We are a household appliance brand and sell through electrical chains and online. Our customers ask for a low robot vacuum cleaner that also wipes hard floors. We want one designed, then made for us under contract.

1. Volume: 100,000 a year.
2. Factory cost: no more than 70 dollars, so that it can sell at 199.
3. It passes under furniture with 90 mm of free height. The body is at most 360 mm across; soft bristles may stand out.
4. Mass, empty: at most 3 kg.
5. It carries 0.4 kg of dirt and water together, with room for at least 200 ml of each. The owner empties both at the sink in one trip.
6. It runs 1.3 hours at full suction on one charge and recharges within 8 hours.
7. Suction: at least 1.5 kPa.
8. It drives at 0.25 m/s or more on hard floor and short carpet, and crosses door sills of 15 mm.
9. It sweeps to within 30 mm of a room's corner, on either side.
10. No water reaches the floor while it stands still.
11. It stops at stairs when driving forwards, and feels furniture from the front and the front sides.
12. It uses our present dock: two sprung contacts 70 mm apart, 44 mm in from the robot's front edge, working 8 to 12 mm above the floor; 19 V, 0.6 A; an infrared beacon with a left and a right beam. The same adapter also plugs in directly, 5.5 by 2.1 mm.
13. The top is flat, wipes clean and resists scratches. It has two controls: start, and return to dock.
14. Owners change the battery, brushes and filters without opening the body.
15. It meets IEC 60335-2-2, and the battery IEC 62133-2. One switch cuts all drives.

The maker should be an appliance contractor with a tool room, assembly lines and test benches, and suppliers for metal pressing, die casting, plastics, rubber, springs, turned parts, plating, motors, electronics and packaging.

## Design

## What the floor asks

Full, the robot weighs 2.6 + 0.4 = 3.0 kg, or 29 N. I allow 15% of that as rolling drag on short carpet, 4.4 N, and 1 N for the wet cloth: 5.4 N of steady thrust. In a collision at 0.285 m/s it brings ½ × 3.0 × 0.285² = 0.12 J. The payload sits about 92 mm behind the axle and moves the centre of mass back by 0.4 × 92 / 3.0 = 12 mm, so the heavy units belong ahead of the axle.

## Fitting it under 90 mm

The wheels set the height. A 68 mm tyre needs a hood that ends at 72 mm; the top shell starts at 73 and the glass, on its tape, ends at 78.2. The button bezel reaches 78.3. The body is 320 mm across.

| Choice | Taken | Rejected, and why |
|---|---|---|
| Navigation | Gyroscope, wheel encoders, bumper, infrared | A laser turret needs about 20 mm; 11.7 is left under 90. It also strains the 70 dollars |
| Wheels | On sprung arms, 28 mm drop | Fixed wheels: the belly is 10 mm up, so a 15 mm sill lifts them clear |
| Dirt and water | One rear bin, with the tank wrapped round the dust chamber | Two containers: two latches and two trips |
| Water feed | Sealed tank, fed with air by a small pump | Open tank with wicks: it drips when parked |
| Battery | Four cells, 14.4 V × 3.4 Ah = 49.0 Wh | Three cells: 36.7 Wh, 1.3 h at 28 W when new, 1.0 h after losing a fifth with age |
| Top | 3 mm toughened glass, 470 g | Acrylic: about half the mass, but it scratches |

Battery and fan lie ahead of the axle, the bin behind it. With the mop off, a full bin can tip the body back. A tail roller 1 mm above the floor, 124 mm behind the axle, catches it within half a degree.

## Driving over a sill

Each wheel has a 12 V brushed motor and three spur stages: 5.6 × 5.6 × 2 = 62.7:1.

- Speed: 5,000 / 62.7 = 80 rpm, which on a 34 mm radius is 0.285 m/s.
- Rated torque: 2.5 mN m × 62.7 × 0.7 = 0.11 N m. Two wheels push 6.5 N against the 5.4 needed.
- Peak torque: 0.45 N m, or 13 N at the tyre. That is close to what a tyre carrying half the weight can grip.
- Bearing: 15 N at the tyre's middle act 6.8 mm beyond the bush's middle, and a stub on the case's cover, 15.7 mm behind it, holds the other end. The bush so takes 15 × 22.5 / 15.7 = 21.5 N; on 8 mm bore and 8 mm length that is 0.34 MPa.

The gear case is itself the arm. It swings on a 4 mm shaft 60 mm ahead of the axle. A tension spring on the hood pulls a lever on the case, 51.5 mm above the pivot. Wound for 9 N at its fitted 73.9 mm, it gives 9 × 51.5 / 60 = 7.7 N at the tyre. The lever's root, 3 by 6 mm, sees about 10 MPa, or 20 at its sharp corners; moist glass-filled nylon breaks near 100. At full drop the spring is 21.5 mm shorter, and by estimate pulls less than half as hard.

The bumper's lower edge is at 18.7 mm, so a 15 mm sill passes under it. Two skids beside the caster then lift the nose on a 36° ramp.

## Sweeping and suction

A round body leaves a room's corner untouched. Each side brush sits 96 mm out and 87 mm forward and reaches 75 mm, which leaves 22 mm. One brush would serve one side only, so there are two, at 5,000 / 31.4 = 160 rpm.

The main roller turns at 7,000 / 5.6 = 1,250 rpm. The floor bends its bristles by 1 mm and its blades by 0.5. With the guard off, it slides 5.2 mm to the left, off its square drive, and drops out.

Air passes from the roller housing through the bin's port, mesh, foam and pleated filter, then the duct and a bought 20 W blower rated at 2 kPa, and leaves by the left flank. Rubber lips seal the bin to the housing and the duct.

## One bin for dirt and water

The dust chamber below the filters is about 142 × 70 × 25 mm, or 248 ml. The tank holds an estimated 260 ml. The pump stays in the robot and blows through a check valve, so the bin has no electrical parts. Two wicks pass water to a gutter in the mop plate, and the plate floats on two springs.

The bin overhangs its rails. Two ribs, about 0.2 mm under the bay's roof, keep it level. The latch has guide flanges 33 mm long and a 28° ramp, and is acetal, so that the rim presses it down instead of jamming it.

## A front that feels

The bumper moves 4 mm and cuts a light barrier on each side after 1.3. The other 2.7 mm pass in under 10 ms, too soon to stop, so seven chassis ribs take the blow. Behind an infrared window sit three range sensors, two hooded dock receivers and a sensor at each front corner. Four cliff sensors look down. The front pair is only 15 mm ahead of the caster's roller, which gives 54 ms at full speed before the roller reaches the edge.

## Pieces and processes

At 100,000 a year moulds pay for themselves, so most pieces are moulded, with 0.6° of draft and walls mostly of 1.6 to 2.2 mm.

| Pieces | Material | Process and what it asks |
|---|---|---|
| Chassis, shells, bumper, bin, ducts, wheels | ABS | Injection moulding; a slide forms the chassis's bin bay |
| Gear cases, wheel brackets | PA6-GF30 | Injection moulding; stiff at shafts and lever |
| Gears | Acetal and PA6 in turn | Injection moulding; unlike plastics mesh |
| Latch, caster fork, roller bush | Acetal | Injection moulding |
| Tyres, roller blades | TPE | Moulded over wheel and core |
| Bumper window, cliff lenses | PC | Injection moulding; passes infrared |
| Motor pinions | Brass C360 | Turned and hobbed, pressed on |
| Pivot shafts, caster stem | Steel C10C | Cold headed, zinc plated |
| Charging plates | Brass C260 | Stamped, nickel plated, tabs folded |
| Springs, guard wires | Stainless steel 304 | Coiled or bent |
| Plug, lip gaskets, lid seal | Silicone, EPDM | Rubber moulding |
| Flat gaskets, pads, cloth | Foam, EPDM, felt | Die cut |

For the cost, wheel and brush drives share one pinion and one compound gear, and wheel and roller drives share a step gear.

Motors, blower, air pump, check valve, battery pack, glass and its silicone sealant, switches, light barriers, bushes, pins and screws are bought.

## Leads, assembly and service

The main board lies flat in the front half with sockets round its edge. Leads run over the hoods, with slack at the wheel arms. The air pump and the charging jack each have a connector type of their own, so their plugs fit no other socket. The jack's lead reaches the right brush's socket, and a plug that fitted there could put 19 V on the battery's rail past the charger. The bumper's lead hangs in a loop, long enough to plug in with the bumper 100 mm off.

Wheel modules go into the chassis from below and their springs hook on from above. Roller unit, brush drives, blower, duct, pump and board follow from above, then the side panels and the bin. The top, with silicone run round its glass and its button bezel, closes with seven screws from below. The bumper slides on and its strip takes six screws. Battery, roller, guard and side brushes come last, from below, so the owner can reach them: three screws for the battery, snaps for the guard, one screw for each side brush. The filters lift out as one cassette.

## Check against the brief

1. Volume: met in moulding: 4,000 h of two shifts leave 144 s a robot, and a 2 mm ABS wall cycles in under a minute. Assembly has to be timed against the same 144 s.
2. Cost: not costed; the parts list has to be priced before release. Gyroscope navigation, brushed motors and shared gears serve it.
3. Size: met; 78.3 mm high, 320 mm across.
4. Mass: 2.6 kg by estimate; to be weighed.
5. Payload: dust met at 248 ml; water estimated at 260 ml, to be filled and measured. One bin carries both.
6. Running: met on hard floor, 14.4 × 3.4 / 28 = 1.7 h, or 1.4 h after losing a fifth with age, to be measured. Cells of 2.6 Ah, cheaper and of the same size, would give 37.4 / 28 = 1.3 h with a new pack and almost no reserve for ageing. Missed on carpet with every motor at its rated load: 3.4 / 3.1 = 1.1 h. There 1.3 h would take 3.1 × 1.3 = 4.0 Ah, too much to recharge in 8 hours at 0.5 A, so larger cells and a faster charge from the same adapter would have to be worked out; does the buyer need the full time there? Charging: 3.4 / 0.5 = 6.8 h plus the taper; to be timed.
7. Suction: not shown. The blower is rated at 2 kPa, 0.5 above the need; what filters, duct and leaks take has to be worked out, then measured at the roller.
8. Speed: met on hard floor, 0.285 m/s; to be tested on carpet, whose drag is assumed. Sill: the bumper clears it; the climb is to be tested, since the springs weaken as the wheels drop and a square edge asks for a grip of tan 56° = 1.5: the treads must hook on it, or be deepened.
9. Corners: met, 22 mm on either side, with the body against both walls.
10. Water at rest: missed as written. The tank should feed nothing while the pump is off, which is to be tested, but the wet cloth still rests on the floor. A powered lift for the mop plate, with its motor in the robot, could raise the cloth, at the price of another drive; the plate has only 2 mm to rise, so clearance and dripping must be tested. Does the buyer want it, or may a damp cloth stand on the floor?
11. Stairs and contact: to be tested. Braking within the 15 mm ahead of the caster takes 0.285² / (2 × 0.015) = 2.7 m/s² before any delay, so reaction time and grip must be worked out, or the speed lowered. Nothing looks down behind, so it may reverse only over floor it has just crossed. There is no sideways wall sensor; it follows walls by the corner sensors and by touch.
12. Dock: met; plates 70 mm apart, 44 mm in, 9.6 mm up. The adapter also fits the 5.5 by 2.1 mm jack in the right flank. Beacon homing to be tested.
13. Top: met for flatness, scratches and the two buttons, not yet for wiping. The 1 mm gaps round the glass would hold dirt, so beads of silicone fill them to within 0.6 mm of its face, one more step on the line. The beads hold on the glass; whether they stay tight against the ABS is to be tested. The bumper's 4 mm gap round the front is still open to dirt and needs a soft lip over it.
14. Service: met; battery, roller and side brushes come out from below, the filters from the bin.
15. Standards: to be tested. A rocker switch cuts all drives; there is no separate emergency stop.

One more weak spot remains. The bin lid, forced against its open stop, yields from about 12 N by estimate, and a hand can give more: its hinge and stop must be thickened, or the lid made to unclip unharmed.

Still missing from the model that follows, and needed before release: the buyer's answers on running time on carpet and on the mop lift, and the larger cells, faster charge and lift that they may call for. So are a stronger lid hinge, the lip over the bumper's gap and the electronics on all the boards, gyroscope and infrared sensors included.

design.py (build123d, millimetres) builds the pieces and their assembly, and ends with product, the parts list, where each made piece names the folder of its shop programs. Its other words: bodies: what moves as one, the first standing still; joins: how the copies of a body hold; joints: a tree, each at 0 in the pose drawn; stops: copies that meet at the end of a range; couples: gears, screws, belts and cables; followers: pushed along until they touch; rolls: how it runs on the floor; springs: their two ends; cables: drawn only; order: each copy with the way it comes from, and how far; show: about six seconds of the product at work; along: threaded on before the wire is fixed; bends: pressed aside as the other moves; limbs: a latch, tab or flap that bends as part of its piece; yearly: how many are made in a year; spec: the ratings, loads, sizes and flows of such a product; drives: what moves each axis; tools: tool points with their payload. Part 1 of 4:

FILE: design.py
"""Slim robot vacuum and mop. It drives toward +y; +x is its right side."""

import collections
import functools
import math

from build123d import *


# ---- Moulding and screws
DRAFT, FULL_DRAFT = 0.6, 1.2
SLOPE = math.tan(math.radians(DRAFT))
WALL, THIN = 2.0, 1.6
SIDES = (1, -1)  # right, left
PILOT_22, PILOT_26, PILOT_29 = 1.75, 2.1, 2.3  # for thread-forming screws 2.2, 2.6 and 2.9
CLEAR_22, CLEAR_26 = 2.4, 2.9
BOSS_D = 5.6
GATE_D, GATE_DEPTH, CHASSIS_GATE, TUB_GATE = 5.0, 1.5, (0, 20), (0, -83)  # dimples in which the two large sprues are drilled off

# ---- Body
BODY_R, HEIGHT = 160.0, 78.0
SHELL_WALL = 2.2
SKIRT_Z, SEAM_Z, BAND_Z = 18.0, 24.0, 65.0  # lower edge, seam of the two shells, rim band over the bin
RIM_Z = 76.7
GLASS_R, GLASS_T, GLASS_ROOM = 142.5, 3.0, 1.0
TAPES, TAPE_R, TAPE_L, TAPE_W, TAPE_T = 6, 120.0, 110.0, 12.0, 0.2  # the glass's bed
DECK_Z, TRAY_Z = 74.0, 73.0  # underside of the top shell at its rim and under the glass
BROW_R, SHELL_END_Y = 146.0, 0.5  # the top shell's edge behind the bumper gap
BAY_MOUTH_X = 126.3
UNDER_Z, FLOOR_Z = 10.0, 12.0
FLAT_R, CONE_R, LEDGE_R, LEDGE_Z = 130.0, 142.0, 153.0, 20.0  # underside of the chassis
TOWERS, TOWER_Z = [(117, -74), (-117, -74), (148, -14), (-148, -14), (118, 78), (-118, 78), (0, 93)], 58.0
INSET_ANGLE, INSET_HALF, INSET_TOP, INSET_FLANGE = 23.5, 29.0, 52.0, 32.2  # flank insets, behind the axle's line
SWITCH_FACE, ROCKER_Y, JACK_Y, SWITCH_Z = 153.5, 4.0, 19.5, 38.0  # in the dark inset
VENT_SLOTS, VENT_PITCH, VENT_DEPTH = 9, 5.6, 1.0
DECK_RIBS = [(0, 90), (36, 143), (144, 143), (180, 90), (230, 143), (310, 143)]  # angle, reach
FLOOR_RIBS = [(-78, 20, 97.9, 99.1), (62, 84, 104.4, 105.6), (-50.6, -49.4, 98, 121), (49.4, 50.6, 106, 121), (-72.6, -71.4, 63, 121), (71.4, 72.6, 99, 121)]
FLANK_RIBS = [(116.4, 117.6, -70, -39), (119, 146, -32.6, -31.4), (137, 141.5, 43.4, 44.6), (105, 140, -60.6, -59.4)]

# ---- Buttons
OVAL_Y, OVAL_L, OVAL_W = -62.5, 53.0, 20.0
BUTTON_D, BUTTON_PITCH, BUTTON_TRAVEL = 16.0, 33.0, 0.25
BUTTONS = [(0, OVAL_Y + s * BUTTON_PITCH / 2) for s in SIDES]
KEY_BOARD_Z, KEY_SCREW_X, SMALL_BOARD_T = 69.0, 17.5, 1.0  # top of the button board
TACT_H, BEZEL_Z, BUTTON_FLOAT = 1.5, 72.5, 0.4  # a button stands on its switch, its flange free under the bezel

# ---- Bumper
BUMPER_END_Y, BUMPER_LIP_R, BUMPER_TRAVEL = 5.0, 150.0, 4.0
FRONT_LEDGE_Z, BUMPER_Z, BUMPER_BOSS_Z, STRIP_Z = 23.0, 23.3, 30.5, 18.7  # the strip clears a sill of 18
STRIP_SCREW_R, STRIP_SCREW_ANGLES, FOOT_ANGLES = 154.7, (14, 48, 73), (38, 59)  # from straight ahead
PEG_R, PEG_D, TAB_WIDTHS = 148.4, 4.6, (18, 10)  # pegs on the first pair of tabs keep the bumper on
BUFFER_ANGLES, BUFFER_W, BUFFER_TOP = (0, 32, 54, 66), 2.4, 27.0  # ribs on the chassis that take a collision from the bumper's wall
WINDOW_X, WINDOW_Z0, WINDOW_Z1 = 128.0, 41.0, 57.0
RETURN_X, RETURN_Z, RETURN_Y0, RETURN_Y1 = 28.0, 34.0, 135.5, 152.5  # return springs
RANGE_Y, RANGE_SCREW_X, RANGE_SCREW_Z = 147.0, 41.0, 63.0  # sensor strip
EYE_Z, PANE_T, EYE_PITCH, EYE_PAIRS, BEACON_X = (WINDOW_Z0 + WINDOW_Z1) / 2, 1.7, 7.0, (-30.5, 0, 30.5), 16.0  # range sensors and the dock's receivers
CORNER_ANGLE, CORNER_R = 37.0, 158.0  # a range sensor at each front corner
BUMP_X, BUMP_Y, BUMP_Z, BUMP_TRIP = 74.0, 118.0, 27.5, 1.3  # a flag cuts each light barrier after this much of the bumper's travel
FORK_HOLES, FORK_EAR_T, FORK_BEAM_Z, FORK_PIN = 19.0, 3.1, 8.2, (3.8, 1.27)  # TCST2103 slotted optical switch
MICRO_T, MICRO_HOLES, MICRO_HINGE, MICRO_FREE, MICRO_REACH, MICRO_TAG = 5.8, 6.5, (-5.2, 5.6), 20.0, 10.7, 5.08  # D2F lever switch

# ---- Gears: teeth, module, shift
PINION, FINE_WHEEL = (10, 0.5, 0.3), (56, 0.5, -0.3)
COARSE_PINION, IDLER, AXLE_WHEEL = (16, 0.8, 0), (24, 0.8, 0), (32, 0.8, 0)
FINE_CD = (PINION[0] + FINE_WHEEL[0]) * PINION[1] / 2
AXLE_CD = (COARSE_PINION[0] + AXLE_WHEEL[0]) * AXLE_WHEEL[1] / 2
IDLER_CD = (COARSE_PINION[0] + IDLER[0]) * IDLER[1] / 2
FINE_RATIO, AXLE_RATIO = FINE_WHEEL[0] / PINION[0], AXLE_WHEEL[0] / COARSE_PINION[0]
CASE_R, CASE_FLOOR = 16.8, 1.8  # heights in a gear case count from the motor's face
FIRST_Z, SECOND_Z, FINE_W, COARSE_W = 3.0, 6.5, 3.0, 4.7
COMPOUND_L, STEP_L = 7.0, 8.2
PIN_D, PIN_Z, GEAR_BORE = 2.0, 0.95, 2.15
PINION_Z, PINION_L, PINION_LEAD, KNURL, BACKLASH = 2.4, 4.5, 0.15, 0.02, 0.05
MotorFace = collections.namedtuple("MotorFace", "shaft boss boss_height screw pitch centres")
RF_370, RF_500, RS_365 = MotorFace(2.0, 6.4, 1.6, 3.0, 0.5, 17.0), MotorFace(2.0, 6.2, 1.6, 2.5, 0.45, 17.0), MotorFace(2.3, 10.0, 2.2, 2.5, 0.45, 16.0)
BUSH_ID, BUSH_OD, BUSH_L, HEX_AF, STUB_D = 8.0, 11.0, 8.0, 6.6, 4.0

# ---- Drive wheels, all
TRACK, TYRE_R, TYRE_W, RIM_OUT_R, TREADS = 215.0, 34.0, 18.0, 30.0, 24
AXLE_Z = TYRE_R
CASE_X, WHEEL_CASE_H = 117.3, 15.2
WHEEL_MID = TRACK / 2 - CASE_X
WHEEL_STEP_X, WHEEL_COMPOUND_X, WHEEL_MOTOR_X = AXLE_CD, AXLE_CD + FINE_CD, AXLE_CD + 2 * FINE_CD
WHEEL_CASE_L, WHEEL_BUSH_Z, WHEEL_WEB_Z, AXLE_COLLAR_D = 49.4, -7.0, -14.0, 8.9  # the collar clears the step gear's teeth by 0.4
WHEEL_CASE_SCREWS = [(-17.8, 0), (61.5, 7), (61.5, -7)]
WHEEL_MOTOR_D, WHEEL_MOTOR_L, ENCODER_TAG, REAR_SHAFT, MAGNET_D, MAGNET_T = 24.4, 30.8, 9.0, 5.4, 13.0, 2.2
PIVOT_Y, PIVOT_Z, PIVOT_D, PIVOT_L, DROP = 60.0, 18.0, 4.0, 40.0, 26.0
PIVOT_HEAD_D, PIVOT_HEAD_H, PIVOT_KNURL, PIVOT_SEAT_Z = 7.0, 1.5, 6.0, 6.2
LUG_X, LUG_T = (83.0, 112.2), 3.4
LEVER_Y0, LEVER_Y1, LEVER_T = 51.0, 57.0, 3.0
SPRING_X, SPRING_Z, SPRING_Y0, SPRING_Y1 = CASE_X + WHEEL_CASE_H - LEVER_T / 2, 69.5, -19.0, 54.9
TYRE_ROOM, CASE_ROOM, MOTOR_ROOM = (96.5, 118.5, -38, 38), (116, 136.5, -23.5, 67.5), (79.5, 118, 32, 67.5)
TYRE_ROOF_Z, HOOD_Z = 70.0, 51.6
BRACKET_SCREWS = [((73, 60), (82, 60)), ((88, 26), (88, 36)), ((104, 73.5), (104, 64))]  # screw, root of its ear
DROP_SWITCH = (SPRING_X + LEVER_T / 2 - MICRO_HINGE[0] - MICRO_REACH, 24.2)  # the arm's lever presses it in the last 4 degrees of its drop

# ---- Caster, cliff sensors, charging plates, all
CASTER_Y, CASTER_TRAIL, CASTER_R, CASTER_W, CASTER_AXLE_D, FORK_SKIRT_Z = 122.0, 5.0, 10.0, 16.0, 3.0, 16.0
CASTER_WELL_R, CASTER_WELL_Z, CASTER_BOSS_Z = 19.0, 27.0, 39.0
SKID_X, SKID_W, SKID_NOSE_Y, SKID_TAIL_Y, SKID_Z, SKID_ANGLE = 22.2, 2.6, 145.0, 110.0, 4.5, 36.0  # a skid each side of the caster lifts the nose onto a sill
STEM_D, STEM_Z, STEM_L, STEM_GROOVE, STEM_KNURL = 4.0, 22.4, 20.0, 3.2, 4.5
STEM_HEAD_D, STEM_HEAD_H, STEM_GROOVE_Z, STEM_GROOVE_W = 6.5, 1.4, CASTER_BOSS_Z + 0.2 - STEM_Z, 0.65
CLIFF_Z, CLIFF_L, CLIFF_W, CLIFF_H, CLIFF_EAR = FRONT_LEDGE_Z - WALL, 18.0, 8.4, 9.0, 13.0
OPTO_X, APERTURE_D, LENS_SIDE, LENS_T, LENS_WEDGE = 3.0, 3.4, 4.6, 1.9, 12.0  # the wedges turn beam and view 7 degrees inward, to meet on the floor
CLIFFS = [(53, 132.4, 158), (-53, 132.4, 22), (144.6, 19, -90), (-144.6, 19, -90)]  # x, y, way to the ear
PLATE_X, PLATE_Y, PLATE_L, PLATE_W, PLATE_T, TAB_W, TAB_FOLD = 35.0, 116.0, 18.0, 14.0, 0.4, 5.0, 3.0
PLATE_R, PLATE_BEND = 1.5, 0.35

# ---- Side brushes, all
BRUSH_X, BRUSH_Y, BRUSH_Z, BRUSH_ANGLE, BRUSH_CASE_H = 96.0, 87.0, 36.0, 145.0, 10.5
BRUSH_EARS = [(FINE_CD / 2, s * 18.5) for s in SIDES]
BRUSH_GEAR_Z, BRUSH_BUSH_Z, BRUSH_NOSE, BRUSH_HUB_Z, BRUSH_HUB_R, BRUSH_HUB_H, BRUSH_R = BRUSH_CASE_H - 0.2, 12.0, 20.8, 21.8, 9.5, 7.5, 75.0
BRUSH_COLLAR_D, BRUSH_THRUST_D, BRUSH_KEY_Z, BRUSH_HOLE_D, BRUSH_CUP_Z = 9.4, 10.2, BRUSH_BUSH_Z + BUSH_L + 0.2, 15.2, BRUSH_Z - BRUSH_NOSE + 0.2
TUFT_ROOT, TUFT_Z, TUFT_ANGLE, TUFT_W, TUFT_T, TUFT_TIP_W, TUFT_TIP_T = 4.9, 5.4, 20.0, 4.0, 1.8, 11.0, 0.6

# ---- Roller, all
ROLLER_Y, ROLLER_Z = -24.0, 21.2
BLADE_R, BRISTLE_R = ROLLER_Z + 0.5, ROLLER_Z + 1.0  # the floor bends blades and bristles by this much
CORE_R, CORE_BORE, CORE_HALF, CAP_R, CAP_L = 10.0, 13.5, 71.0, 13.0, 8.0
JOURNAL_D, JOURNAL_L, JOURNAL_SEAT = 4.0, 18.0, 6.8
SQUARE_AF, ROLLER_SHIFT = 5.5, 5.2  # with the guard off, the roller slides this far to the left, off its square, and drops out
CHEVRON, BRISTLE_PITCH, BRISTLES, BRISTLE_D, BRISTLE_ROOT = 7.0, 9.5, 14, 2.4, 7.2
MOUTH_X, MOUTH_HALF, COLLAR_Z, VAULT_Z = 75.0, 24.3, 21.0, 45.2
HOUSING_HALF = MOUTH_HALF + THIN + 0.2 + WALL
HOUSING_SCREWS = [(-79, -42), (-66, 6), (62, 6)]
ROLLER_ANGLE, ROLLER_CASE_H, ROLLER_SEAT_D, ROLLER_BUSH_L, DRIVE_REACH = 38.0, 11.7, 14.2, 11.9, 9.4
DRIVE_TIP_X, ROLLER_BUSH_X = MOUTH_X + WALL - DRIVE_REACH, -CORE_HALF - THIN - 0.4
CAP_ROOM = (ROLLER_BUSH_X - ROLLER_SHIFT - 0.2, -MOUTH_X + 1, -CAP_R - 0.6, CAP_R + 0.6)
BUSH_ROOM = (ROLLER_BUSH_X - ROLLER_BUSH_L - ROLLER_SHIFT - 0.5, -MOUTH_X + 1, -5.25, 5.25)
ROLLER_IDLER_X, ROLLER_STEP_X, ROLLER_MOTOR_X = IDLER_CD, 2 * IDLER_CD, 2 * IDLER_CD + FINE_CD
ROLLER_CASE_SCREWS, ROLLER_CASE_MOUNTS = [(3, 10.4), (63.8, 0)], [(27, 17), (30, -17.6)]
GUARD_Z, GUARD_HALF, LATCH_X, WIRE_X, WIRE_HALF, WIRE_Z, WIRE_TOP, WIRE_D, WIRE_BEND = 8.0, 27.6, 52.0, 28.5, 22.0, 5.0, 13.0, 1.2, 2.4
SNAP_Y, GUARD_OPENING, GUARD_PLAY = MOUTH_HALF - 0.25, 19.6, 0.3
LIP_SECTION = [(-27.4, 0), (-22.9, 0), (-22.9, -1.2), (-21, -7.7), (-22, -7.7), (-24, -1.2), (-27.4, -1.2)]

# ---- Air path, battery, main board, all
PORT_W, PORT_H, PORT_Z = 84.0, 13.0, 30.0
FLAP_T, FLAP_LAP, FLAP_ROOT, FLAP_SWING = 0.5, 1.5, 2.7, 70.0
OUTLET_X, OUTLET_Z = 55.0, 51.5
FAN_X, FAN_Y, FAN_Z, FAN_TURN, FAN_H = -22.0, 47.0, 12.5, 165.0, 36.0
FAN_EARS, FAN_EAR_Z, FAN_EAR_T = [(-30.3, 30.3), (33.3, -33.3)], 15.6, 2.4
SPACER_D, SPACER_L = 4.0, 4.0  # the fan's screws tighten on these, and leave it on its rubber
DUCT_Z, DUCT_TOP, DUCT_R, DUCT_EAR = 50.2, 60.0, 22.0, (64.0, -36.0)
FAN_GASKET_T, PAD_T = 2.5, 2.0  # as cut; fitted, they are squeezed by a fifth to two fifths
PORT_GASKET_H, OUTLET_GASKET_H, GASKET_FOOT, GASKET_W, GASKET_FLARE, GASKET_LIP_T = 3.0, 3.2, 0.85, 1.4, 45.0, 0.85  # the bin bends the lips by 0.65, with about 3 N in all
PUMP_X, PUMP_Y, PUMP_Z, PUMP_W, PUMP_L, PUMP_H, PUMP_TAG = -86.0, -43.0, 52.0, 10.0, 26.0, 13.0, 3.0  # its air drives the water out of the sealed tank
SPIGOT_D, SPIGOT_L, COUPLING_D, VALVE_D = 3.0, 3.5, 6.0, 6.0
VALVE_SEAT_D = VALVE_D + 0.1  # room for the cement that seals it into the tank
BATTERY_ROOM, BATTERY_ROOF_Z, BATTERY_SIDE, BATTERY_L = (21, 61, 30.2, 107), 51.0, 37.5, 75.0  # cells of 65, then the contacts
BLADES, BLADE_PITCH, BLADE_L, BLADE_W, BLADE_TAG = (46.0, 35.5), 2.5, 10.0, 6.0, 9.0  # the pack's socket in the roof of its bay
DOOR_SCREWS = [((41, 22.5), (41, 30.5)), ((69, 96), (61, 96)), ((13, 82), (21, 82))]
BOARD_Z, BOARD_T = 59.0, 1.6
BOARD_X, BOARD_REAR, BOARD_NOTCH_Y, BOARD_FRONT = 76.0, 56.0, 74.0, 122.0
BOARD_OUTLINE = [(-BOARD_X, BOARD_REAR), (-48, BOARD_REAR), (-48, BOARD_NOTCH_Y), (4, BOARD_NOTCH_Y), (4, BOARD_REAR), (BOARD_X, BOARD_REAR), (BOARD_X, BOARD_FRONT), (-BOARD_X, BOARD_FRONT)]
REAR_SOCKETS = {"fan": -57, "keys": 11, "jack": 21.5, "switch": 31, "roller": 41, "battery": 53}  # x along the rear edge
PUMP_SOCKET = (-41.0, BOARD_NOTCH_Y)
SIDE_SOCKETS = {"wheel": 69, "drop": 82, "brush": 91, "cliff": 101}  # y along both sides
FRONT_SOCKETS = {"bump": 69, "cliff": 58, "plates": -34, "bumper": 22}  # x along the front edge; bump and cliff on both sides
CLIFF_PADS_X, ENCODER_PADS_Y, KEY_FRONT = -6.6, 8.6, 33.0  # where the leads meet the small boards
RANGE_SOCKET_X, RANGE_SOCKET_H, CORNER_PADS_X, CORNER_PADS_Z = -4.0, 4.2, 42.5, 55.0
BOARD_TOWERS, BOARD_BOSSES = [(-58, 98), (-20, 99)], [(42, 72), (55, 99)]

# ---- Bin
PANEL_T, PANEL_TOP, SLOT_END_X, SLOT_H = 1.7, 64.4, -37.0, 2.6
LATCH_HALF, LATCH_LEDGE_Z, LATCH_SILL_Z, LATCH_BACK_Y, LATCH_TRAVEL = 16.0, 42.0, 36.0, -142.4, 4.0
LATCH_REAR_Y, LATCH_SPRING_Y, GROOVE_W, GROOVE_PLAY = -BODY_R + 2.8, -150.0, 3.2, 0.3
LATCH_FOOT_Z, HOOK_H, HOOK_RAMP = LEDGE_Z + LATCH_TRAVEL + 1, 3.0, 28.0  # a long guide and a flat ramp let the rim press the hook down
OVERTRAVEL = 1.2  # the bin can be pushed this far past home, so that the hook rises; the gaskets return it
RELIEF_X, RELIEF_H = 112.0, 1.0  # the lip's lower edge steps up at both ends
BAY_Y, BAY_X, BAY_KNEE_Y, BAY_WING_Y, BAY_ROOF_Z, BAY_TOP_Z, BAY_WALL, RAIL_X = -52.0, 104.0, -82.5, -91.0, 64.7, 67.0, 2.2, 98.0
BIN_Y, BIN_Z, TUB_TOP, COVER_TOP, LID_Z, BIN_TOP = -54.1, 12.1, 58.0, 59.8, 62.6, 64.3
GUIDE_X, RUNNER_W, RUNNER_H, ROOF_RIB_W, ROOF_RIB_L, ROOF_RIB_TOP = 101.0, 4.0, 0.35, 1.4, 8.0, BAY_ROOF_Z - 0.15  # they hold the bin level between rails and roof
DUST_ROOM, DUST_LEDGE, FILTER_Z, FILTER_TOP = (-72, 72, -128, -56.1), 1.15, 39.5, 51.3
GRID_Z, PLEATS_Z, TRAY_STEP_Z, TRAY_LUG_Z, GRIP_TOP, GRIP_T = FILTER_Z + 1.4, FILTER_Z + 4.9, FILTER_Z + 4, 56.3, 61.5, 2.0  # the filter cassette
DUST_Y, TRAY_WALL, TRAY_CATCH, TRAY_BARB = sum(DUST_ROOM[2:]) / 2, 2.15, (52.3, 54.5), 0.7
TRAY_INSET, TRAY_R, FOAM_TAPE_Z, FOAM_TAPE_W, FOAM_TAPE_T = 0.85, 2.3, 46.0, 2.0, 1.1  # the cassette's wall and the foam tape round it
SEAL_Z, SEAL_TIP_Z, SEAL_RIB, SEAL_LIP_T = 59.4, 61.5, 2.6, 0.5
FINGER_HOLLOW, FINGER_Z = (77, 98, -88, -61), 54.0  # under the lid's tab
HINGE_X, HINGE_Y, HINGE_Z, HINGE_R, LID_SWING = 44.0, -133.5, 62.2, 2.1, 145.0
FILLER, FILLER_D = (-88.0, -104.0), 12.0
NOZZLES, NOZZLE_D, NOZZLE_Z, WICK_D = [(84, -83), (-84, -83)], 7.2, 6.8, 4.0
TAIL_Y, TAIL_R, TAIL_W, TAIL_GAP, TAIL_RAMP_Y = -124.0, 5.0, 7.0, 1.0, -111.0  # the roller that a full bin sits down on when the mop is off
MOP_R, MOP_X, MOP_NOSE_Y, MOP_Y, MOP_Z, MOP_RAMP = 124.0, 96.0, -54.2, -66.0, 3.0, 30.0  # the cloth fills the height MOP_Z
MOP_RISE, MOP_DROP, MOP_SPRINGS, MOP_SEAT = 2.0, 1.5, [(40, -93), (-40, -93)], 0.5  # the plate floats on two springs
MOP_TOP, MOP_FLOOR_Z, DRIP_HOLES = BIN_Z - MOP_RISE, MOP_Z + THIN, [(70, 1.2), (45, 1.6), (15, 2.0)]  # x and diameter
MOP_STUDS, STUD_Z, STUD_D, CATCH_L, CATCH_T, CATCH_GRIP = [(58, -72.5), (-58, -72.5), (0, -98)], 6.6, 7.4, 34.0, 1.2, 0.75  # screw heads that the plate snaps over
HOOK_TAPES, HOOK_L, HOOK_W, HOOK_T = [(0, -74), (48, -92), (-48, -92)], 50.0, 10.0, 0.6


# ================================================================ Sketches and features
def rect(x0, x1, y0, y1, r=0.0):
    return outline([(x0, y0), (x1, y0), (x1, y1), (x0, y1)], r)


def outline(points, r=0.0):
    with BuildSketch() as s:
        with BuildLine():
            Polyline(*points, close=True)
        make_face()
        if r:
            fillet(s.vertices(), r)
    return s.sketch


def several(sketches):
    """Regions that are extruded in one feature, each with its own draft."""
    return Sketch([face for sketch in sketches for face in sketch.faces()])


def discs(points, d):
    with BuildSketch() as s:
        Circle(d / 2)
    return several(Pos(*point) * s.sketch for point in points)


def ring(outer, inner, at=(0, 0)):
    with BuildSketch() as s:
        with Locations(at):
            Circle(outer / 2)
            Circle(inner / 2, mode=Mode.SUBTRACT)
    return s.sketch


def frame(outer, inner):
    with BuildSketch() as s:
        add(outer)
        add(inner, mode=Mode.SUBTRACT)
    return s.sketch


def bar(a, b, width):
    with BuildSketch() as s:
        SlotCenterPoint(((a[0] + b[0]) / 2, (a[1] + b[1]) / 2), b, width)
    return s.sketch


def hexagon(across_flats):
    with BuildSketch() as s:
        RegularPolygon(across_flats / 2, 6, major_radius=False)
    return s.sketch


def square(side):
    return rect(-side / 2, side / 2, -side / 2, side / 2)


def both(sketch):
    return several([sketch, sketch.mirror(Plane.YZ)])


def paired(points):
    return [(s * x, y) for x, y in points for s in SIDES]


def grown(box, by):
    return box[0] - by, box[1] + by, box[2] - by, box[3] + by


def polar(r, angle):
    return r * math.cos(math.radians(angle)), r * math.sin(math.radians(angle))


def ahead(r, angle):
    """The point at radius r, so many degrees to the right of straight ahead."""
    return polar(r, 90 - angle)


def flat_at(place, point):
    return tuple((place * Pos(*point)).position)[:2]


def prism(sketch, start, end, draft=DRAFT, axis="Z"):
    """The sketch extruded along an axis; it narrows from start to end. Sketches for X are (y, z), for Y (x, z)."""
    plane, way = {"X": (Plane.YZ, 1), "Y": (Plane.XZ, -1), "Z": (Plane.XY, 1)}[axis]
    solids = []
    for face in sketch.faces():
        solid = Solid.extrude(face, (0, 0, abs(end - start)))
        if draft:
            solid = solid.draft([f for f in solid.faces() if abs(f.normal_at().Z) < 0.5], Plane.XY, draft)
        if way * (end - start) < 0:
            solid = solid.mirror(Plane.XY)
        solids.append(plane.offset(way * start).location * solid)
    return solids


def pad(sketch, start, end, draft=DRAFT, axis="Z"):
    add(prism(sketch, start, end, draft, axis))


def pocket(sketch, mouth, floor, draft=DRAFT, axis="Z"):
    add(prism(sketch, mouth, floor, draft, axis), mode=Mode.SUBTRACT)


def trim(sketch, start, end, draft=0, axis="Z"):
    add(prism(sketch, start, end, draft, axis), mode=Mode.INTERSECT)


def holes(points, d, mouth, floor, axis="Z"):
    pocket(discs(points, d), mouth, floor, 0, axis)


def turned(profile, mode=Mode.ADD):
    """A section of (radius, z) points, or a sketch of one, revolved about z with its seam straight ahead."""
    sketch = outline(profile) if isinstance(profile, list) else profile
    return revolve(Plane.YZ * sketch, Axis.Z, mode=mode)


def countersinks(points, z):
    holes(points, CLEAR_26, z, z + WALL)
    pocket(discs(points, 5.5), z, z + 1.5, 45)


def gate_dimple(at, z):
    """A cone in the underside of a floor at z, and a lens on top that makes up the wall."""
    pad(discs([at], 2 * GATE_D), z + WALL, z + WALL + GATE_DEPTH - 0.3, 60)
    pocket(discs([at], GATE_D), z, z + GATE_DEPTH - 0.1, 59)


def screw_bosses(points, foot, top, pilot=PILOT_26, d=BOSS_D, floor=None):
    pad(discs(points, d), foot, top)
    holes(points, pilot, top, foot if floor is None else floor)


def flank_r(z):
    """Outer radius of the flank, which leans in by the draft above the seam."""
    return BODY_R - (z - SEAM_Z) * SLOPE


def flank_section(outside, inside, z0, z1):
    """A band of the flank between two depths under its outer face."""
    return [(flank_r(z0) - outside, z0), (flank_r(z1) - outside, z1), (flank_r(z1) - inside, z1), (flank_r(z0) - inside, z0)]


def rounded_section(points, radii):
    """A closed section whose corners, by their number, are rounded."""
    with BuildSketch() as s:
        add(outline(points))
        for k, r in radii.items():
            fillet(s.vertices().sort_by_distance((*points[k], 0))[0], r)
    return s.sketch


def underside():
    """What the sloping underside and the rounded lower edge take away."""
    edge = BODY_R - 0.1
    turned([(FLAT_R - 15, 0), (170, 0), (170, SKIRT_Z + 1), (edge + 0.1, SKIRT_Z + 1), (edge - 0.3, SKIRT_Z + 0.3), (edge - 1, SKIRT_Z), (CONE_R, SKIRT_Z)], Mode.SUBTRACT)


def gear_sketch(teeth, module, shift):
    """Involute teeth of 20 degrees, the first one on +x."""
    pitch_r = module * teeth / 2
    base_r, tip_r, root_r = pitch_r * math.cos(math.radians(20)), pitch_r + module * (1 + shift), pitch_r - module * (1.25 - shift)
    foot_r, step = max(base_r, root_r), 360 / teeth

    def involute(r):
        angle = math.acos(min(1, base_r / r))
        return math.tan(angle) - angle

    def half(r):
        thick = module * (math.pi / 2 + 2 * shift * math.tan(math.radians(20))) - BACKLASH
        return math.degrees(thick / (2 * pitch_r) + involute(pitch_r) - involute(r))

    with BuildSketch() as s:
        with BuildLine() as tooth:
            for side in SIDES:
                ThreePointArc(*(polar(r, side * half(r)) for r in (foot_r, (foot_r + tip_r) / 2, tip_r)))
                if root_r < foot_r:
                    Line(polar(root_r, side * half(foot_r)), polar(foot_r, side * half(foot_r)))
            Line(polar(tip_r, -half(tip_r)), polar(tip_r, half(tip_r)))
            Line(polar(root_r, half(foot_r)), polar(root_r, step - half(foot_r)))
        make_face([edge.rotate(Axis.Z, k * step) for k in range(teeth) for edge in tooth.edges()])
    return s.sketch


def meshed(angle, gear, other, toward=0):
    """The angle at which other meshes with gear, from whose centre it lies in the direction toward."""
    return toward + 180 + 180 / other[0] - (angle - toward) * gear[0] / other[0]


# ================================================================ Places of the units
WHEEL_AT = [Plane((s * CASE_X, 0, AXLE_Z), (0, 1, 0), (s, 0, 0)).location for s in SIDES]
BRUSH_AT = [Plane((s * BRUSH_X, BRUSH_Y, BRUSH_Z), (s * polar(1, BRUSH_ANGLE)[0], polar(1, BRUSH_ANGLE)[1], 0), (0, 0, -1)).location for s in SIDES]
DRIVE_AT = Plane((MOUTH_X + WALL, ROLLER_Y, ROLLER_Z), (0, *polar(1, ROLLER_ANGLE)), (1, 0, 0)).location
ROLLER_AT = Pos(0, ROLLER_Y, ROLLER_Z) * Rot(X=ROLLER_ANGLE)
FAN_AT = Pos(FAN_X, FAN_Y, FAN_Z) * Rot(Z=FAN_TURN)
CLIFF_AT = [Pos(x, y, CLIFF_Z) * Rot(Z=turn) for x, y, turn in CLIFFS]
INSET_AT = [Rot(Z=-INSET_ANGLE), Rot(Z=180 + INSET_ANGLE)]
BUMP_AT = [Pos(s * BUMP_X, BUMP_Y, BUMP_Z) for s in SIDES]
CORNER_AT = [Plane((*ahead(CORNER_R, s * CORNER_ANGLE), EYE_Z), (*ahead(1, s * (CORNER_ANGLE + 90)), 0), (*ahead(-1, s * CORNER_ANGLE), 0)).location for s in SIDES]
DROP_SWITCH_AT = [Plane((s * DROP_SWITCH[0], DROP_SWITCH[1], HOOD_Z + WALL + MICRO_T / 2), (s, 0, 0), (0, 0, s)).location for s in SIDES]
STRIP_SCREWS = paired(ahead(STRIP_SCREW_R, angle) for angle in STRIP_SCREW_ANGLES)
SWITCH_SCREWS, SWITCH_PEGS = (paired([(BUMP_X - s * FORK_HOLES / 2, BUMP_Y)]) for s in SIDES)
STOP_PEGS = paired([ahead(PEG_R, FOOT_ANGLES[0])])
BRUSH_SCREWS = [flat_at(place, ear) for place in BRUSH_AT for ear in BRUSH_EARS]
FAN_SCREWS = [flat_at(FAN_AT, ear) for ear in FAN_EARS]
DRIVE_MOUNTS = [tuple((DRIVE_AT * Pos(*point)).position)[1:] for point in ROLLER_CASE_MOUNTS]
BATTERY_X, BATTERY_Y = sum(BATTERY_ROOM[:2]) / 2, sum(BATTERY_ROOM[2:]) / 2
FAN_SEAT_Z = FAN_Z + FAN_EAR_Z + FAN_EAR_T - SPACER_L
BRUSH_SEAT_Z = BRUSH_Z - BRUSH_CASE_H - THIN
VALVE_Y = BIN_Y - (PUMP_Z - VALVE_D / 2 - 1 - BIN_Z) * SLOPE
LEVER_STOP_Y = PIVOT_Y + (LEVER_Y0 - PIVOT_Y - (HOOD_Z + WALL - PIVOT_Z) * math.sin(math.radians(DROP))) / math.cos(math.radians(DROP))


# ================================================================ Chassis, shell and bumper
def ears(screws, width):
    return several(bar(screw, root, width) for screw, root in screws)


def mirrored(half):
    return outline(half + [(-x, y) for x, y in reversed(half)])


def bay_room():
    """The bin's bay, which widens toward the rear."""
    rear = -190
    with BuildPart() as p:
        pad(mirrored([(BAY_X, BAY_Y), (BAY_X + 0.3, BAY_KNEE_Y), (BAY_MOUTH_X, BAY_WING_Y), (BAY_MOUTH_X + 1, rear)]), 0, 70, 0)
        trim(outline([(BAY_Y + 1, FLOOR_Z), (BAY_KNEE_Y, FLOOR_Z - 0.3), (BAY_KNEE_Y, 1), (rear - 1, 1), (rear - 1, BAY_ROOF_Z + 1.3), (BAY_Y + 1, BAY_ROOF_Z)]), -140, 140, axis="X")
    return p.part


def bay_plan():
    gap = MOUTH_X + WALL + 0.6  # the roller housing closes the front wall between these edges
    with BuildSketch() as s:
        add(mirrored([(gap, BAY_Y - 0.3), (gap, BAY_Y + BAY_WALL), (BAY_X + 2.5, BAY_Y + BAY_WALL), (BAY_X + 2.5, BAY_KNEE_Y + 1.7), (135, BAY_WING_Y - 0.8), (135, LATCH_SPRING_Y)]))
        Circle(BODY_R - 4.3, mode=Mode.INTERSECT)
    return s.sketch


def blade_body(grow=0.0):
    return rect(*grown((-BLADE_L / 2, BLADE_L / 2, -BLADE_W / 2, BLADE_W / 2), grow))


def front_ring(inner, outer, rear):
    with BuildSketch() as s:
        add(ring(2 * outer, 2 * inner))
        add(rect(-outer - 1, outer + 1, rear, outer + 1), mode=Mode.INTERSECT)
    return s.sketch


def plate_slots():
    return both(several(rect(PLATE_X + s * (PLATE_L - PLATE_T) / 2 - 0.55, PLATE_X + s * (PLATE_L - PLATE_T) / 2 + 0.55, PLATE_Y - TAB_W / 2 - 0.15, PLATE_Y + TAB_W / 2 + 0.15) for s in SIDES))


def skids():
    """Each ramps down from under the bumper's strip to beside the caster's roller, and up again behind it."""
    nose_z = STRIP_Z - 0.1
    toe_y = SKID_NOSE_Y - (nose_z - SKID_Z) / math.tan(math.radians(SKID_ANGLE))
    flat_y, cone_y = (math.sqrt((r - 0.6) ** 2 - SKID_X ** 2) for r in (FLAT_R, CONE_R))
    section = [(SKID_TAIL_Y, UNDER_Z + 1), (SKID_TAIL_Y, UNDER_Z), (CASTER_Y - CASTER_TRAIL, SKID_Z), (toe_y, SKID_Z), (SKID_NOSE_Y - 0.1, nose_z), (SKID_NOSE_Y, FRONT_LEDGE_Z - 1),
               (cone_y, FRONT_LEDGE_Z - 1), (cone_y, SKIRT_Z + 1), (flat_y, UNDER_Z + 1)]
    with BuildPart() as p:
        pad(rounded_section(section, {2: 4, 3: 4}), -2 * SKID_X, 2 * SKID_X, 0, "X")
        trim(both(rect(SKID_X - SKID_W / 2, SKID_X + SKID_W / 2, 0, BODY_R)), FRONT_LEDGE_Z, 0, DRAFT)
    return p.part


def buffers():
    """Their ends lie on the bumper's inner face at the end of its travel."""
    with BuildPart() as p:
        pad(radial(BUFFER_ANGLES, CONE_R, BODY_R, BUFFER_W), FRONT_LEDGE_Z, BUFFER_TOP)
        trim(discs([(0, -BUMPER_TRAVEL)], 2 * (flank_r(FRONT_LEDGE_Z) - SHELL_WALL)), FRONT_LEDGE_Z, BUFFER_TOP, DRAFT)
    return p.part


def make_chassis():
    hood_top = HOOD_Z + WALL
    cover_screws = DOOR_SCREWS + [((s * a[0], a[1]), (s * b[0], b[1])) for a, b in BRACKET_SCREWS for s in SIDES]
    cliff_screws = [flat_at(place, (CLIFF_EAR, 0)) for place in CLIFF_AT]
    cliff = (-CLIFF_L / 2, CLIFF_L / 2, -CLIFF_W / 2, CLIFF_W / 2)
    at_cliffs = lambda sketch: several(Pos(Z=-CLIFF_Z) * place * sketch for place in CLIFF_AT)
    drop_pegs = paired((DROP_SWITCH[0] + s * MICRO_HOLES / 2, DROP_SWITCH[1]) for s in SIDES)
    brushes, spring_posts = paired([(BRUSH_X, BRUSH_Y)]), paired([(SPRING_X, SPRING_Y0 + 2.1)])
    with BuildPart() as p:
        # Floor pan: a sill along the rear flanks, a raised ledge for the bumper in front
        turned([(0, UNDER_Z), (BODY_R - 0.15, UNDER_Z), (BODY_R, SEAM_Z), (BODY_R - SHELL_WALL, SEAM_Z), (BODY_R - SHELL_WALL - 0.1, LEDGE_Z),
                (CONE_R - 0.6, LEDGE_Z), (FLAT_R - 0.6, FLOOR_Z), (0, FLOOR_Z)])
        pad(front_ring(CONE_R - THIN, LEDGE_R, SHELL_END_Y - WALL), LEDGE_Z - 2.5, FRONT_LEDGE_Z)
        pocket(frame(rect(-175, 175, SHELL_END_Y - 0.1, 175), discs([(0, 0)], 2 * LEDGE_R - 0.2)), SEAM_Z + 1, UNDER_Z - 1)
        # Hoods over wheels, bin, battery and caster
        pad(both(rect(*grown(TYRE_ROOM, WALL), 4)), UNDER_Z, TYRE_ROOF_Z + WALL)
        pad(both(hood_plan(WALL)), UNDER_Z, hood_top)
        pad(bay_plan(), UNDER_Z, BAY_TOP_Z)
        pad(rect(*grown(BATTERY_ROOM, WALL), 4), UNDER_Z, BATTERY_ROOF_Z + WALL)
        pad(discs([(0, CASTER_Y)], 2 * (CASTER_WELL_R + WALL)), UNDER_Z, CASTER_WELL_Z + WALL)
        pad(discs([(0, CASTER_Y)], 8.4), CASTER_WELL_Z, CASTER_BOSS_Z)
        # Towers for top shell and main board, seats for the covers of the underside, sensor sockets
        pad(discs(TOWERS, 10.4), UNDER_Z, TOWER_Z + 1.5)
        pad(discs(BOARD_TOWERS, 9.6), UNDER_Z, BOARD_Z - 8)
        pad(several([ears(cover_screws, 11.6), rect(*grown(BATTERY_ROOM, 3.6), 6)]), UNDER_Z, FLOOR_Z + WALL)
        pad(at_cliffs(rect(*grown(cliff, 2.2), 3.5)), UNDER_Z, CLIFF_Z + 6)
        pad(discs(cliff_screws, 5), UNDER_Z, CLIFF_Z + CLIFF_H - 1.5)
        pad(discs(BRUSH_SCREWS, BOSS_D), UNDER_Z, BRUSH_SEAT_Z)
        pad(discs(brushes, 2 * (BRUSH_HUB_R + 0.8 + WALL)), UNDER_Z, BRUSH_CUP_Z + WALL)
        # Collar of the roller mouth, brackets for the bumper's springs and switches, stays behind the insets
        pad(several(rect(-MOUTH_X + 1, MOUTH_X - 1, *sorted(ROLLER_Y + s * y for y in (MOUTH_HALF - 0.5, MOUTH_HALF + THIN))) for s in SIDES), FLOOR_Z, COLLAR_Z)
        pad(both(rect(RETURN_X - 6, RETURN_X + 6, RETURN_Y0 - 2, RETURN_Y0 + 0.2)), UNDER_Z, RETURN_Z + 4)
        pad(discs(SWITCH_SCREWS + SWITCH_PEGS, BOSS_D), UNDER_Z, BUMP_Z)
        pad(both(INSET_AT[0] * rect(147, 152.4, INSET_HALF + 0.3, INSET_HALF + 2.3)), UNDER_Z, 44)
        pad(several([*(rect(*rib) for rib in FLOOR_RIBS), both(several(rect(*rib) for rib in FLANK_RIBS))]), UNDER_Z, SEAM_Z - 1)
        underside()
        pocket(front_ring(CONE_R, 170, SHELL_END_Y + 0.1), SKIRT_Z - 1, FRONT_LEDGE_Z - WALL)
        add(buffers())
        # Rooms under the hoods
        add(bay_room(), mode=Mode.SUBTRACT)
        pocket(rect(-RAIL_X, RAIL_X, BAY_KNEE_Y - 2, BAY_Y), UNDER_Z - 1, FLOOR_Z + 1, 0)
        pocket(both(rect(*TYRE_ROOM, 2)), UNDER_Z, TYRE_ROOF_Z)
        pocket(both(hood_plan(0)), UNDER_Z, HOOD_Z)
        pocket(rect(*BATTERY_ROOM, 2), UNDER_Z, BATTERY_ROOF_Z)
        pocket(discs([(0, CASTER_Y)], 2 * CASTER_WELL_R), UNDER_Z, CASTER_WELL_Z)
        pocket(several([discs(TOWERS, 6.7), at_cliffs(rect(*grown(cliff, 0.3), 1.7))]), UNDER_Z, TOWER_Z - WALL)
        pocket(discs(BOARD_TOWERS, 6), UNDER_Z, BOARD_Z - 10)
        pocket(several([ears(cover_screws, 8.4), rect(*grown(BATTERY_ROOM, 1.9), 4.4)]), UNDER_Z, FLOOR_Z)
        pocket(Pos(Y=ROLLER_Y) * several([rect(-MOUTH_X, MOUTH_X, -MOUTH_HALF, MOUTH_HALF), rect(*grown(CAP_ROOM, 0.1)), rect(*grown(BUSH_ROOM, 0.1))]), UNDER_Z, COLLAR_Z + 1)
        pocket(discs(brushes, 2 * (BRUSH_HUB_R + 0.8)), UNDER_Z, BRUSH_CUP_Z)
        add(skids())
        # Screw bosses, pegs, spring posts and the wheel arms' upper stops
        screw_bosses([screw for screw, _ in cover_screws], FLOOR_Z + 1, LEDGE_Z, floor=FLOOR_Z)
        screw_bosses(BOARD_TOWERS, BOARD_Z - 8.6, BOARD_Z)
        screw_bosses(BOARD_BOSSES, BATTERY_ROOF_Z + 1, BOARD_Z)
        screw_bosses(FAN_SCREWS, FLOOR_Z, FAN_SEAT_Z, PILOT_29, 7.4)
        pad(discs(SWITCH_PEGS, 3.2), BUMP_Z, BUMP_Z + FORK_EAR_T)
        holes(SWITCH_SCREWS, PILOT_26, BUMP_Z, BUMP_Z - 6)
        pad(discs(drop_pegs, 1.92), hood_top, hood_top + 4)
        pad(both(rect(SPRING_X + 4, SPRING_X + 5.4, 30, 58)), hood_top, BAY_TOP_Z)  # keeps the cliff sensor's lead off the lever
        pad(both(rect(SPRING_X - 1.7, SPRING_X + 1.7, SPRING_Y0 - 4, SPRING_Y0 + 5)), hood_top, SPRING_Z - 2.9)
        pad(discs(spring_posts, 3.2), SPRING_Z - 2.9, TRAY_Z - 0.4)
        pad(both(rect(CASE_X + 2, CASE_X + 5, 8, 11)), HOOD_Z, AXLE_Z + CASE_R - (WHEEL_CASE_H - 5) * math.tan(math.radians(FULL_DRAFT)))
        # Holes and slots
        holes(TOWERS, CLEAR_26, TOWER_Z - WALL, TOWER_Z)
        pocket(discs(TOWERS, 6.1), TOWER_Z + 1.5, TOWER_Z)
        holes(cliff_screws, PILOT_22, CLIFF_Z + CLIFF_H, CLIFF_Z + 1.3)
        holes(BRUSH_SCREWS, PILOT_26, BRUSH_SEAT_Z, BRUSH_SEAT_Z - 8)
        pocket(discs(brushes, BRUSH_HOLE_D), BRUSH_CUP_Z, SEAM_Z)
        holes([(PUMP_X, PUMP_Z)], COUPLING_D, BAY_Y - 1, BAY_Y + 3, "Y")
        pocket(discs([(0, CASTER_Y)], STEM_D + 0.45), CASTER_WELL_Z, CASTER_BOSS_Z)
        holes(paired([(KEY_SCREW_X, OVAL_Y)]), 5.5, BAY_TOP_Z, BAY_ROOF_Z - 1)  # room for the heads of the button board's screws
        countersinks(HOUSING_SCREWS, UNDER_Z)
        gate_dimple(CHASSIS_GATE, UNDER_Z)
        pocket(plate_slots(), UNDER_Z, FLOOR_Z, 0)
        pocket(both(rect(SPRING_X - 2.3, SPRING_X + 2.3, LEVER_STOP_Y, LEVER_Y1 + 1.5)), HOOD_Z, hood_top, 0)
        pocket(several([both(rect(MOTOR_ROOM[0] + 1.5, MOTOR_ROOM[0] + 10, 37, 60, 2)), Pos(*BLADES) * blade_body(0.1)]), BATTERY_ROOF_Z - 1, hood_top + 1, 0)
        pocket(both(rect(RETURN_X - 2, RETURN_X + 2, RETURN_Y0 - 3, RETURN_Y0 + 1)), RETURN_Z + 5, RETURN_Z - 2)
        pocket(several(bar((x, y - 0.3), (x, y - BUMPER_TRAVEL - 0.3), PEG_D + 0.6) for x, y in STOP_PEGS), LEDGE_Z, SEAM_Z, 0)
        pocket(several(bar((x, y + 2), (x, y - BUMPER_TRAVEL), 9.2) for x, y in STRIP_SCREWS), LEDGE_Z, SEAM_Z, 0)
    return p.part


def hood_plan(wall):
    """The room for a wheel's gear case and motor, or its outside."""
    (x0, _, y1, y2), (x1, x2, y0, _) = grown(MOTOR_ROOM, wall), grown(CASE_ROOM, wall)
    return rounded_section([(x0, y1), (x1 - 4, y1), (x1 - 4, y0), (x2, y0), (x2, y2), (x0, y2)], {k: 2 + wall for k in (0, 3, 4, 5)})


def inset_window(gap=0.0):
    half = INSET_HALF + gap
    return rounded_section([(-half - 0.3, SEAM_Z + 0.1 - 5 * gap), (half + 0.3, SEAM_Z + 0.1 - 5 * gap), (half, INSET_TOP + gap), (-half, INSET_TOP + gap)], {2: 2, 3: 2})

def make_top_shell():
    glass_z, recess_r = HEIGHT - GLASS_T, GLASS_R + GLASS_ROOM
    with BuildPart() as p:
        turned(rounded_section([(0, glass_z), (recess_r, glass_z), (recess_r, HEIGHT), (BROW_R, HEIGHT - 0.1), (flank_r(RIM_Z), RIM_Z), (BODY_R, SEAM_Z),
                                (BODY_R - SHELL_WALL, SEAM_Z), (flank_r(RIM_Z) - SHELL_WALL, RIM_Z - SHELL_WALL), (BROW_R + 0.4, HEIGHT - SHELL_WALL), (BROW_R + 0.3, TRAY_Z), (0, TRAY_Z)],
                               {2: 0.4, 4: 1.8}))
        # The front half's rim is the bumper's; a ledge runs on under it
        add(bumper_room(), mode=Mode.SUBTRACT)
        pad(ledge_plan(), DECK_Z - 2, DECK_Z - 0.1, 0)
        pocket(mirrored([(BAY_MOUTH_X + 0.3, SEAM_Z - 1), (BAY_MOUTH_X - 0.1, BAND_Z)]), -170, -80, 0, "Y")
        for place in INSET_AT:
            add([place * tool for tool in prism(inset_window(0.2), 150, 165, 0, "X")], mode=Mode.SUBTRACT)
        # Under the deck: ribs, bosses, and the posts that hold the duct, the pump and the drop switches down
        pad(several([ring(41.2, 38.8), *(Rot(Z=a) * rect(20, reach, -0.6, 0.6) for a, reach in DECK_RIBS)]), TRAY_Z, TRAY_Z - 1.6, 0)
        pad(discs(TOWERS, 6.1), RIM_Z - 0.3, TOWER_Z)
        holes([(0, 0)], 2 * recess_r, HEIGHT, glass_z)
        holes(TOWERS, PILOT_26, TOWER_Z, TRAY_Z)
        screw_bosses(paired([(KEY_SCREW_X, OVAL_Y)]), TRAY_Z, KEY_BOARD_Z, PILOT_22, 4.8, floor=DECK_Z)
        pad(rect(-8, 8, -BODY_R + 2, -BODY_R + 3.05), RIM_Z - 1.5, BAND_Z)  # the latch's catch
        pad(ring(9, 6, (FAN_X, FAN_Y)), TRAY_Z, DUCT_TOP + THIN)
        pad(rect(PUMP_X - 0.7, PUMP_X + 0.7, PUMP_Y + 8, PUMP_Y + PUMP_L + 4), TRAY_Z, PUMP_Z + PUMP_H / 2 - 2.5)
        pocket(rect(PUMP_X - 2, PUMP_X + 2, PUMP_Y, PUMP_Y + PUMP_L + 0.1), PUMP_Z, PUMP_Z + PUMP_H / 2 + 0.05, 0)
        pad(both(rect(DROP_SWITCH[0] - 3.2, DROP_SWITCH[0] + 0.4, DROP_SWITCH[1] + 2.4, DROP_SWITCH[1] + 4)), TRAY_Z, HOOD_Z + WALL + MICRO_T + 0.1)
        pocket(oval(3.7), TRAY_Z, DECK_Z, 0)
        pocket(oval(0.2), DECK_Z, HEIGHT, 0)
    return p.part


def bumper_room():
    with BuildSketch() as s:
        add(rect(-200, 200, SHELL_END_Y - 0.2, 200))
        Circle(BROW_R, mode=Mode.SUBTRACT)
        fillet([v for v in s.vertices() if abs(v.X) < BODY_R and v.Y < 1], 7)
    return prism(s.sketch, HEIGHT + 1, SEAM_Z - 1)


def ledge_plan():
    return front_ring(GLASS_R + GLASS_ROOM + 0.2, LEDGE_R, SHELL_END_Y + 7.5)


def oval(grow=0.0):
    reach = (OVAL_L - OVAL_W) / 2
    return bar((0, OVAL_Y - reach), (0, OVAL_Y + reach), OVAL_W + 2 * grow)


def make_top_glass():
    with BuildPart() as p:
        pad(frame(discs([(0, 0)], 2 * GLASS_R), oval(GLASS_ROOM)), 0, GLASS_T, 0)
        chamfer(p.edges().group_by(Axis.Z)[-1], 0.3)
    return p.part


def make_rim_bead():
    """Silicone in the gap round the glass, from the foot of its chamfer to the foot of the shell's rounded edge."""
    inner, outer, floor = GLASS_R, GLASS_R + GLASS_ROOM, HEIGHT - GLASS_T
    with BuildPart() as p:
        turned([(inner, floor), (outer, floor), (outer, HEIGHT - 0.4), (inner, HEIGHT - 0.1)])
    return p.part


def make_button_bead():
    """Likewise between the glass and the button bezel, up to the bezel's chamfer."""
    with BuildPart() as p:
        pad(oval(GLASS_ROOM), HEIGHT - GLASS_T, HEIGHT - 0.3, 0)
        pocket(oval(), DECK_Z, HEIGHT + 0.3, FULL_DRAFT)
    return p.part


def make_button_bezel():
    with BuildPart() as p:
        pad(oval(), DECK_Z, HEIGHT + 0.3, FULL_DRAFT)
        chamfer(p.edges().group_by(Axis.Z)[-1], 0.6)
        pad(oval(3.5), BEZEL_Z, DECK_Z, 0)
        pad(discs(paired((11, OVAL_Y + s * 8.5) for s in SIDES), 2.4), BEZEL_Z, KEY_BOARD_Z)
        pocket(discs(BUTTONS, BUTTON_D + 0.55), BEZEL_Z, HEIGHT + 1, FULL_DRAFT)
        pocket(frame(rect(-8, 8, OVAL_Y - 12, OVAL_Y + 12), several([discs(BUTTONS, BUTTON_D + 3.6), discs([(0, OVAL_Y)], 5)])), BEZEL_Z, HEIGHT - 1.5)
        pocket(discs([(0, OVAL_Y)], 2.3), BEZEL_Z, HEIGHT + 1)
    return p.part


def make_button():
    top, flange = HEIGHT + 0.3 - KEY_BOARD_Z, BEZEL_Z - BUTTON_FLOAT - KEY_BOARD_Z
    with BuildPart() as p:
        turned([(0, TACT_H), (1.2, TACT_H), (1.3, top - 1.8), (BUTTON_D / 2 - 1.3, top - 1.8), (BUTTON_D / 2 - 1.2, flange - 1), (BUTTON_D / 2 + 1, flange - 1), (BUTTON_D / 2 + 1, flange),
                (BUTTON_D / 2, flange), (BUTTON_D / 2 - 0.1, top - 0.3), (BUTTON_D / 2 - 0.4, top), (BUTTON_D / 2 - 1.2, top), (BUTTON_D / 2 - 2.5, top - 0.4), (0, top - 0.4)])
    return p.part


def make_light_guide():
    """Its skirt stands on the button board, round the LED."""
    foot = KEY_BOARD_Z - BEZEL_Z
    with BuildPart() as p:
        turned([(0, -1.2), (1.4, -1.2), (1.45, foot), (2.65, foot), (2.7, 0), (1.05, 0), (1, 5.5), (0.8, HEIGHT + 0.3 - BEZEL_Z), (0, HEIGHT + 0.3 - BEZEL_Z)])
    return p.part


def inset_blank():
    """A curved plate on +x that fills a flank's window, with a flange behind the shell's wall."""
    with BuildPart() as p:
        turned(flank_section(0, SHELL_WALL + 0.6, SEAM_Z, INSET_TOP + 1))
        trim(inset_window(), 150, 165, axis="X")
    with BuildPart() as flange:
        turned(flank_section(SHELL_WALL + 0.2, SHELL_WALL + 1.9, LEDGE_Z, INSET_TOP + 4))
        trim(rect(-INSET_FLANGE, INSET_FLANGE, LEDGE_Z + 0.1, INSET_TOP + 3), 140, 165, axis="X")
        add(p.part)
    return flange.part


def flank_core(depth):
    with BuildPart() as p:
        turned([(100, SKIRT_Z), (flank_r(SKIRT_Z) - depth, SKIRT_Z), (flank_r(BAND_Z) - depth, BAND_Z), (100, BAND_Z)])
    return p.part


def make_switch_panel():
    recess = (ROCKER_Y - 8.2, JACK_Y + 6.5, SWITCH_Z - 11.4, SWITCH_Z + 11.4)
    with BuildPart() as hollow:
        pad(rect(-INSET_HALF + 1.8, recess[0] - 1.8, SEAM_Z + 2, INSET_TOP - 1.8, 1), 150, 165, axis="X")
        add(flank_core(1.8), mode=Mode.INTERSECT)
    with BuildPart() as p:
        add(inset_blank())
        add(hollow.part, mode=Mode.SUBTRACT)
        pad(rect(*grown(recess, 1.7), 2.5), 157, SWITCH_FACE - 1.8, axis="X")
        pocket(rect(*grown(recess, 0.1), 1), 162, SWITCH_FACE, axis="X")
        pocket(rect(ROCKER_Y - 6.45, ROCKER_Y + 6.45, SWITCH_Z - 9.6, SWITCH_Z + 9.6), SWITCH_FACE, 150, 0, "X")  # KCD1 rocker cut-out
        holes([(JACK_Y, SWITCH_Z)], 8.2, SWITCH_FACE, 150, "X")
    return p.part


def make_vent_grille():
    with BuildPart() as recess:
        pad(rect(-INSET_HALF + 1.3, INSET_HALF - 1.3, SEAM_Z + 1.4, INSET_TOP - 1.3, 1), 165, 150, axis="X")
        add(flank_core(VENT_DEPTH), mode=Mode.SUBTRACT)
    with BuildPart() as p:
        add(inset_blank())
        add(recess.part, mode=Mode.SUBTRACT)
        slots = [(k - (VENT_SLOTS - 1) / 2) * VENT_PITCH for k in range(VENT_SLOTS)]
        pocket(several(bar((y, SEAM_Z + 5), (y, INSET_TOP - 5), 3.2) for y in slots), 165, 150, 0, "X")
    return p.part


def window_prism(grow, draft=DRAFT):
    return prism(rect(-WINDOW_X - grow, WINDOW_X + grow, WINDOW_Z0 - grow, WINDOW_Z1 + grow, 4 + grow), 85, 165, draft, "Y")


def radial(angles, r0, r1, width):
    return several(Rot(Z=90 - angle) * rect(r0, r1, -width / 2, width / 2) for angle in sorted({s * a for a in angles for s in SIDES}))


def make_bumper():
    inner_r = BODY_R - SHELL_WALL
    with BuildPart() as inside:
        pad(discs(STRIP_SCREWS, 5), BUMPER_BOSS_Z, BUMPER_Z)
        pad(radial(STRIP_SCREW_ANGLES, STRIP_SCREW_R + 1.2, inner_r + 1, 3.4), BUMPER_BOSS_Z, BUMPER_Z)
        pad(radial(FOOT_ANGLES, PEG_R + 0.5, inner_r + 1, 1.8), BUMPER_BOSS_Z, BUMPER_Z)
        pad(discs(paired([(RETURN_X, RETURN_Z)]), 6.4), 160, RETURN_Y1, axis="Y")
        pad(discs(paired([(RETURN_X, RETURN_Z)]), 3.5), RETURN_Y1, RETURN_Y0 - 3, axis="Y")
        pad(both(rect(BUMP_X - 0.85, BUMP_X + 0.85, BUMP_Z + FORK_BEAM_Z - 2.6, BUMP_Z + FORK_BEAM_Z + 2.6)), 143, BUMP_Y + BUMP_TRIP, axis="Y")
        pad(discs(paired([(RANGE_SCREW_X, RANGE_SCREW_Z)]), 4.8), 156, RANGE_Y, axis="Y")
        add(flank_core(1) + prism(discs([(0, 0)], 2 * inner_r), SKIRT_Z, DECK_Z), mode=Mode.INTERSECT)
    with BuildPart() as p:
        turned(rounded_section([(BUMPER_LIP_R, RIM_Z + 0.85), (flank_r(RIM_Z), RIM_Z), (flank_r(BUMPER_Z), BUMPER_Z), (flank_r(BUMPER_Z) - SHELL_WALL, BUMPER_Z),
                                (flank_r(DECK_Z) - SHELL_WALL, DECK_Z + 0.3), (BUMPER_LIP_R, DECK_Z + 2.1)], {0: 0.4, 1: 1.8}))
        trim(rect(-170, 170, BUMPER_END_Y, 170), 0, HEIGHT + 1)
        pocket(both(outline([(BUMPER_LIP_R - 1, BUMPER_END_Y - 1), (BUMPER_LIP_R + 3.5, BUMPER_END_Y - 1), (BUMPER_LIP_R + 0.6, BUMPER_END_Y + 1.6), (BUMPER_LIP_R - 1, BUMPER_END_Y + 6)])), HEIGHT, DECK_Z, 0)
        add(inside.part)
        add(window_prism(0.15), mode=Mode.SUBTRACT)
        holes(STRIP_SCREWS, PILOT_22, BUMPER_Z, BUMPER_Z + 6)
        holes(paired([(RANGE_SCREW_X, RANGE_SCREW_Z)]), PILOT_22, RANGE_Y, RANGE_Y + 6, "Y")
    return p.part
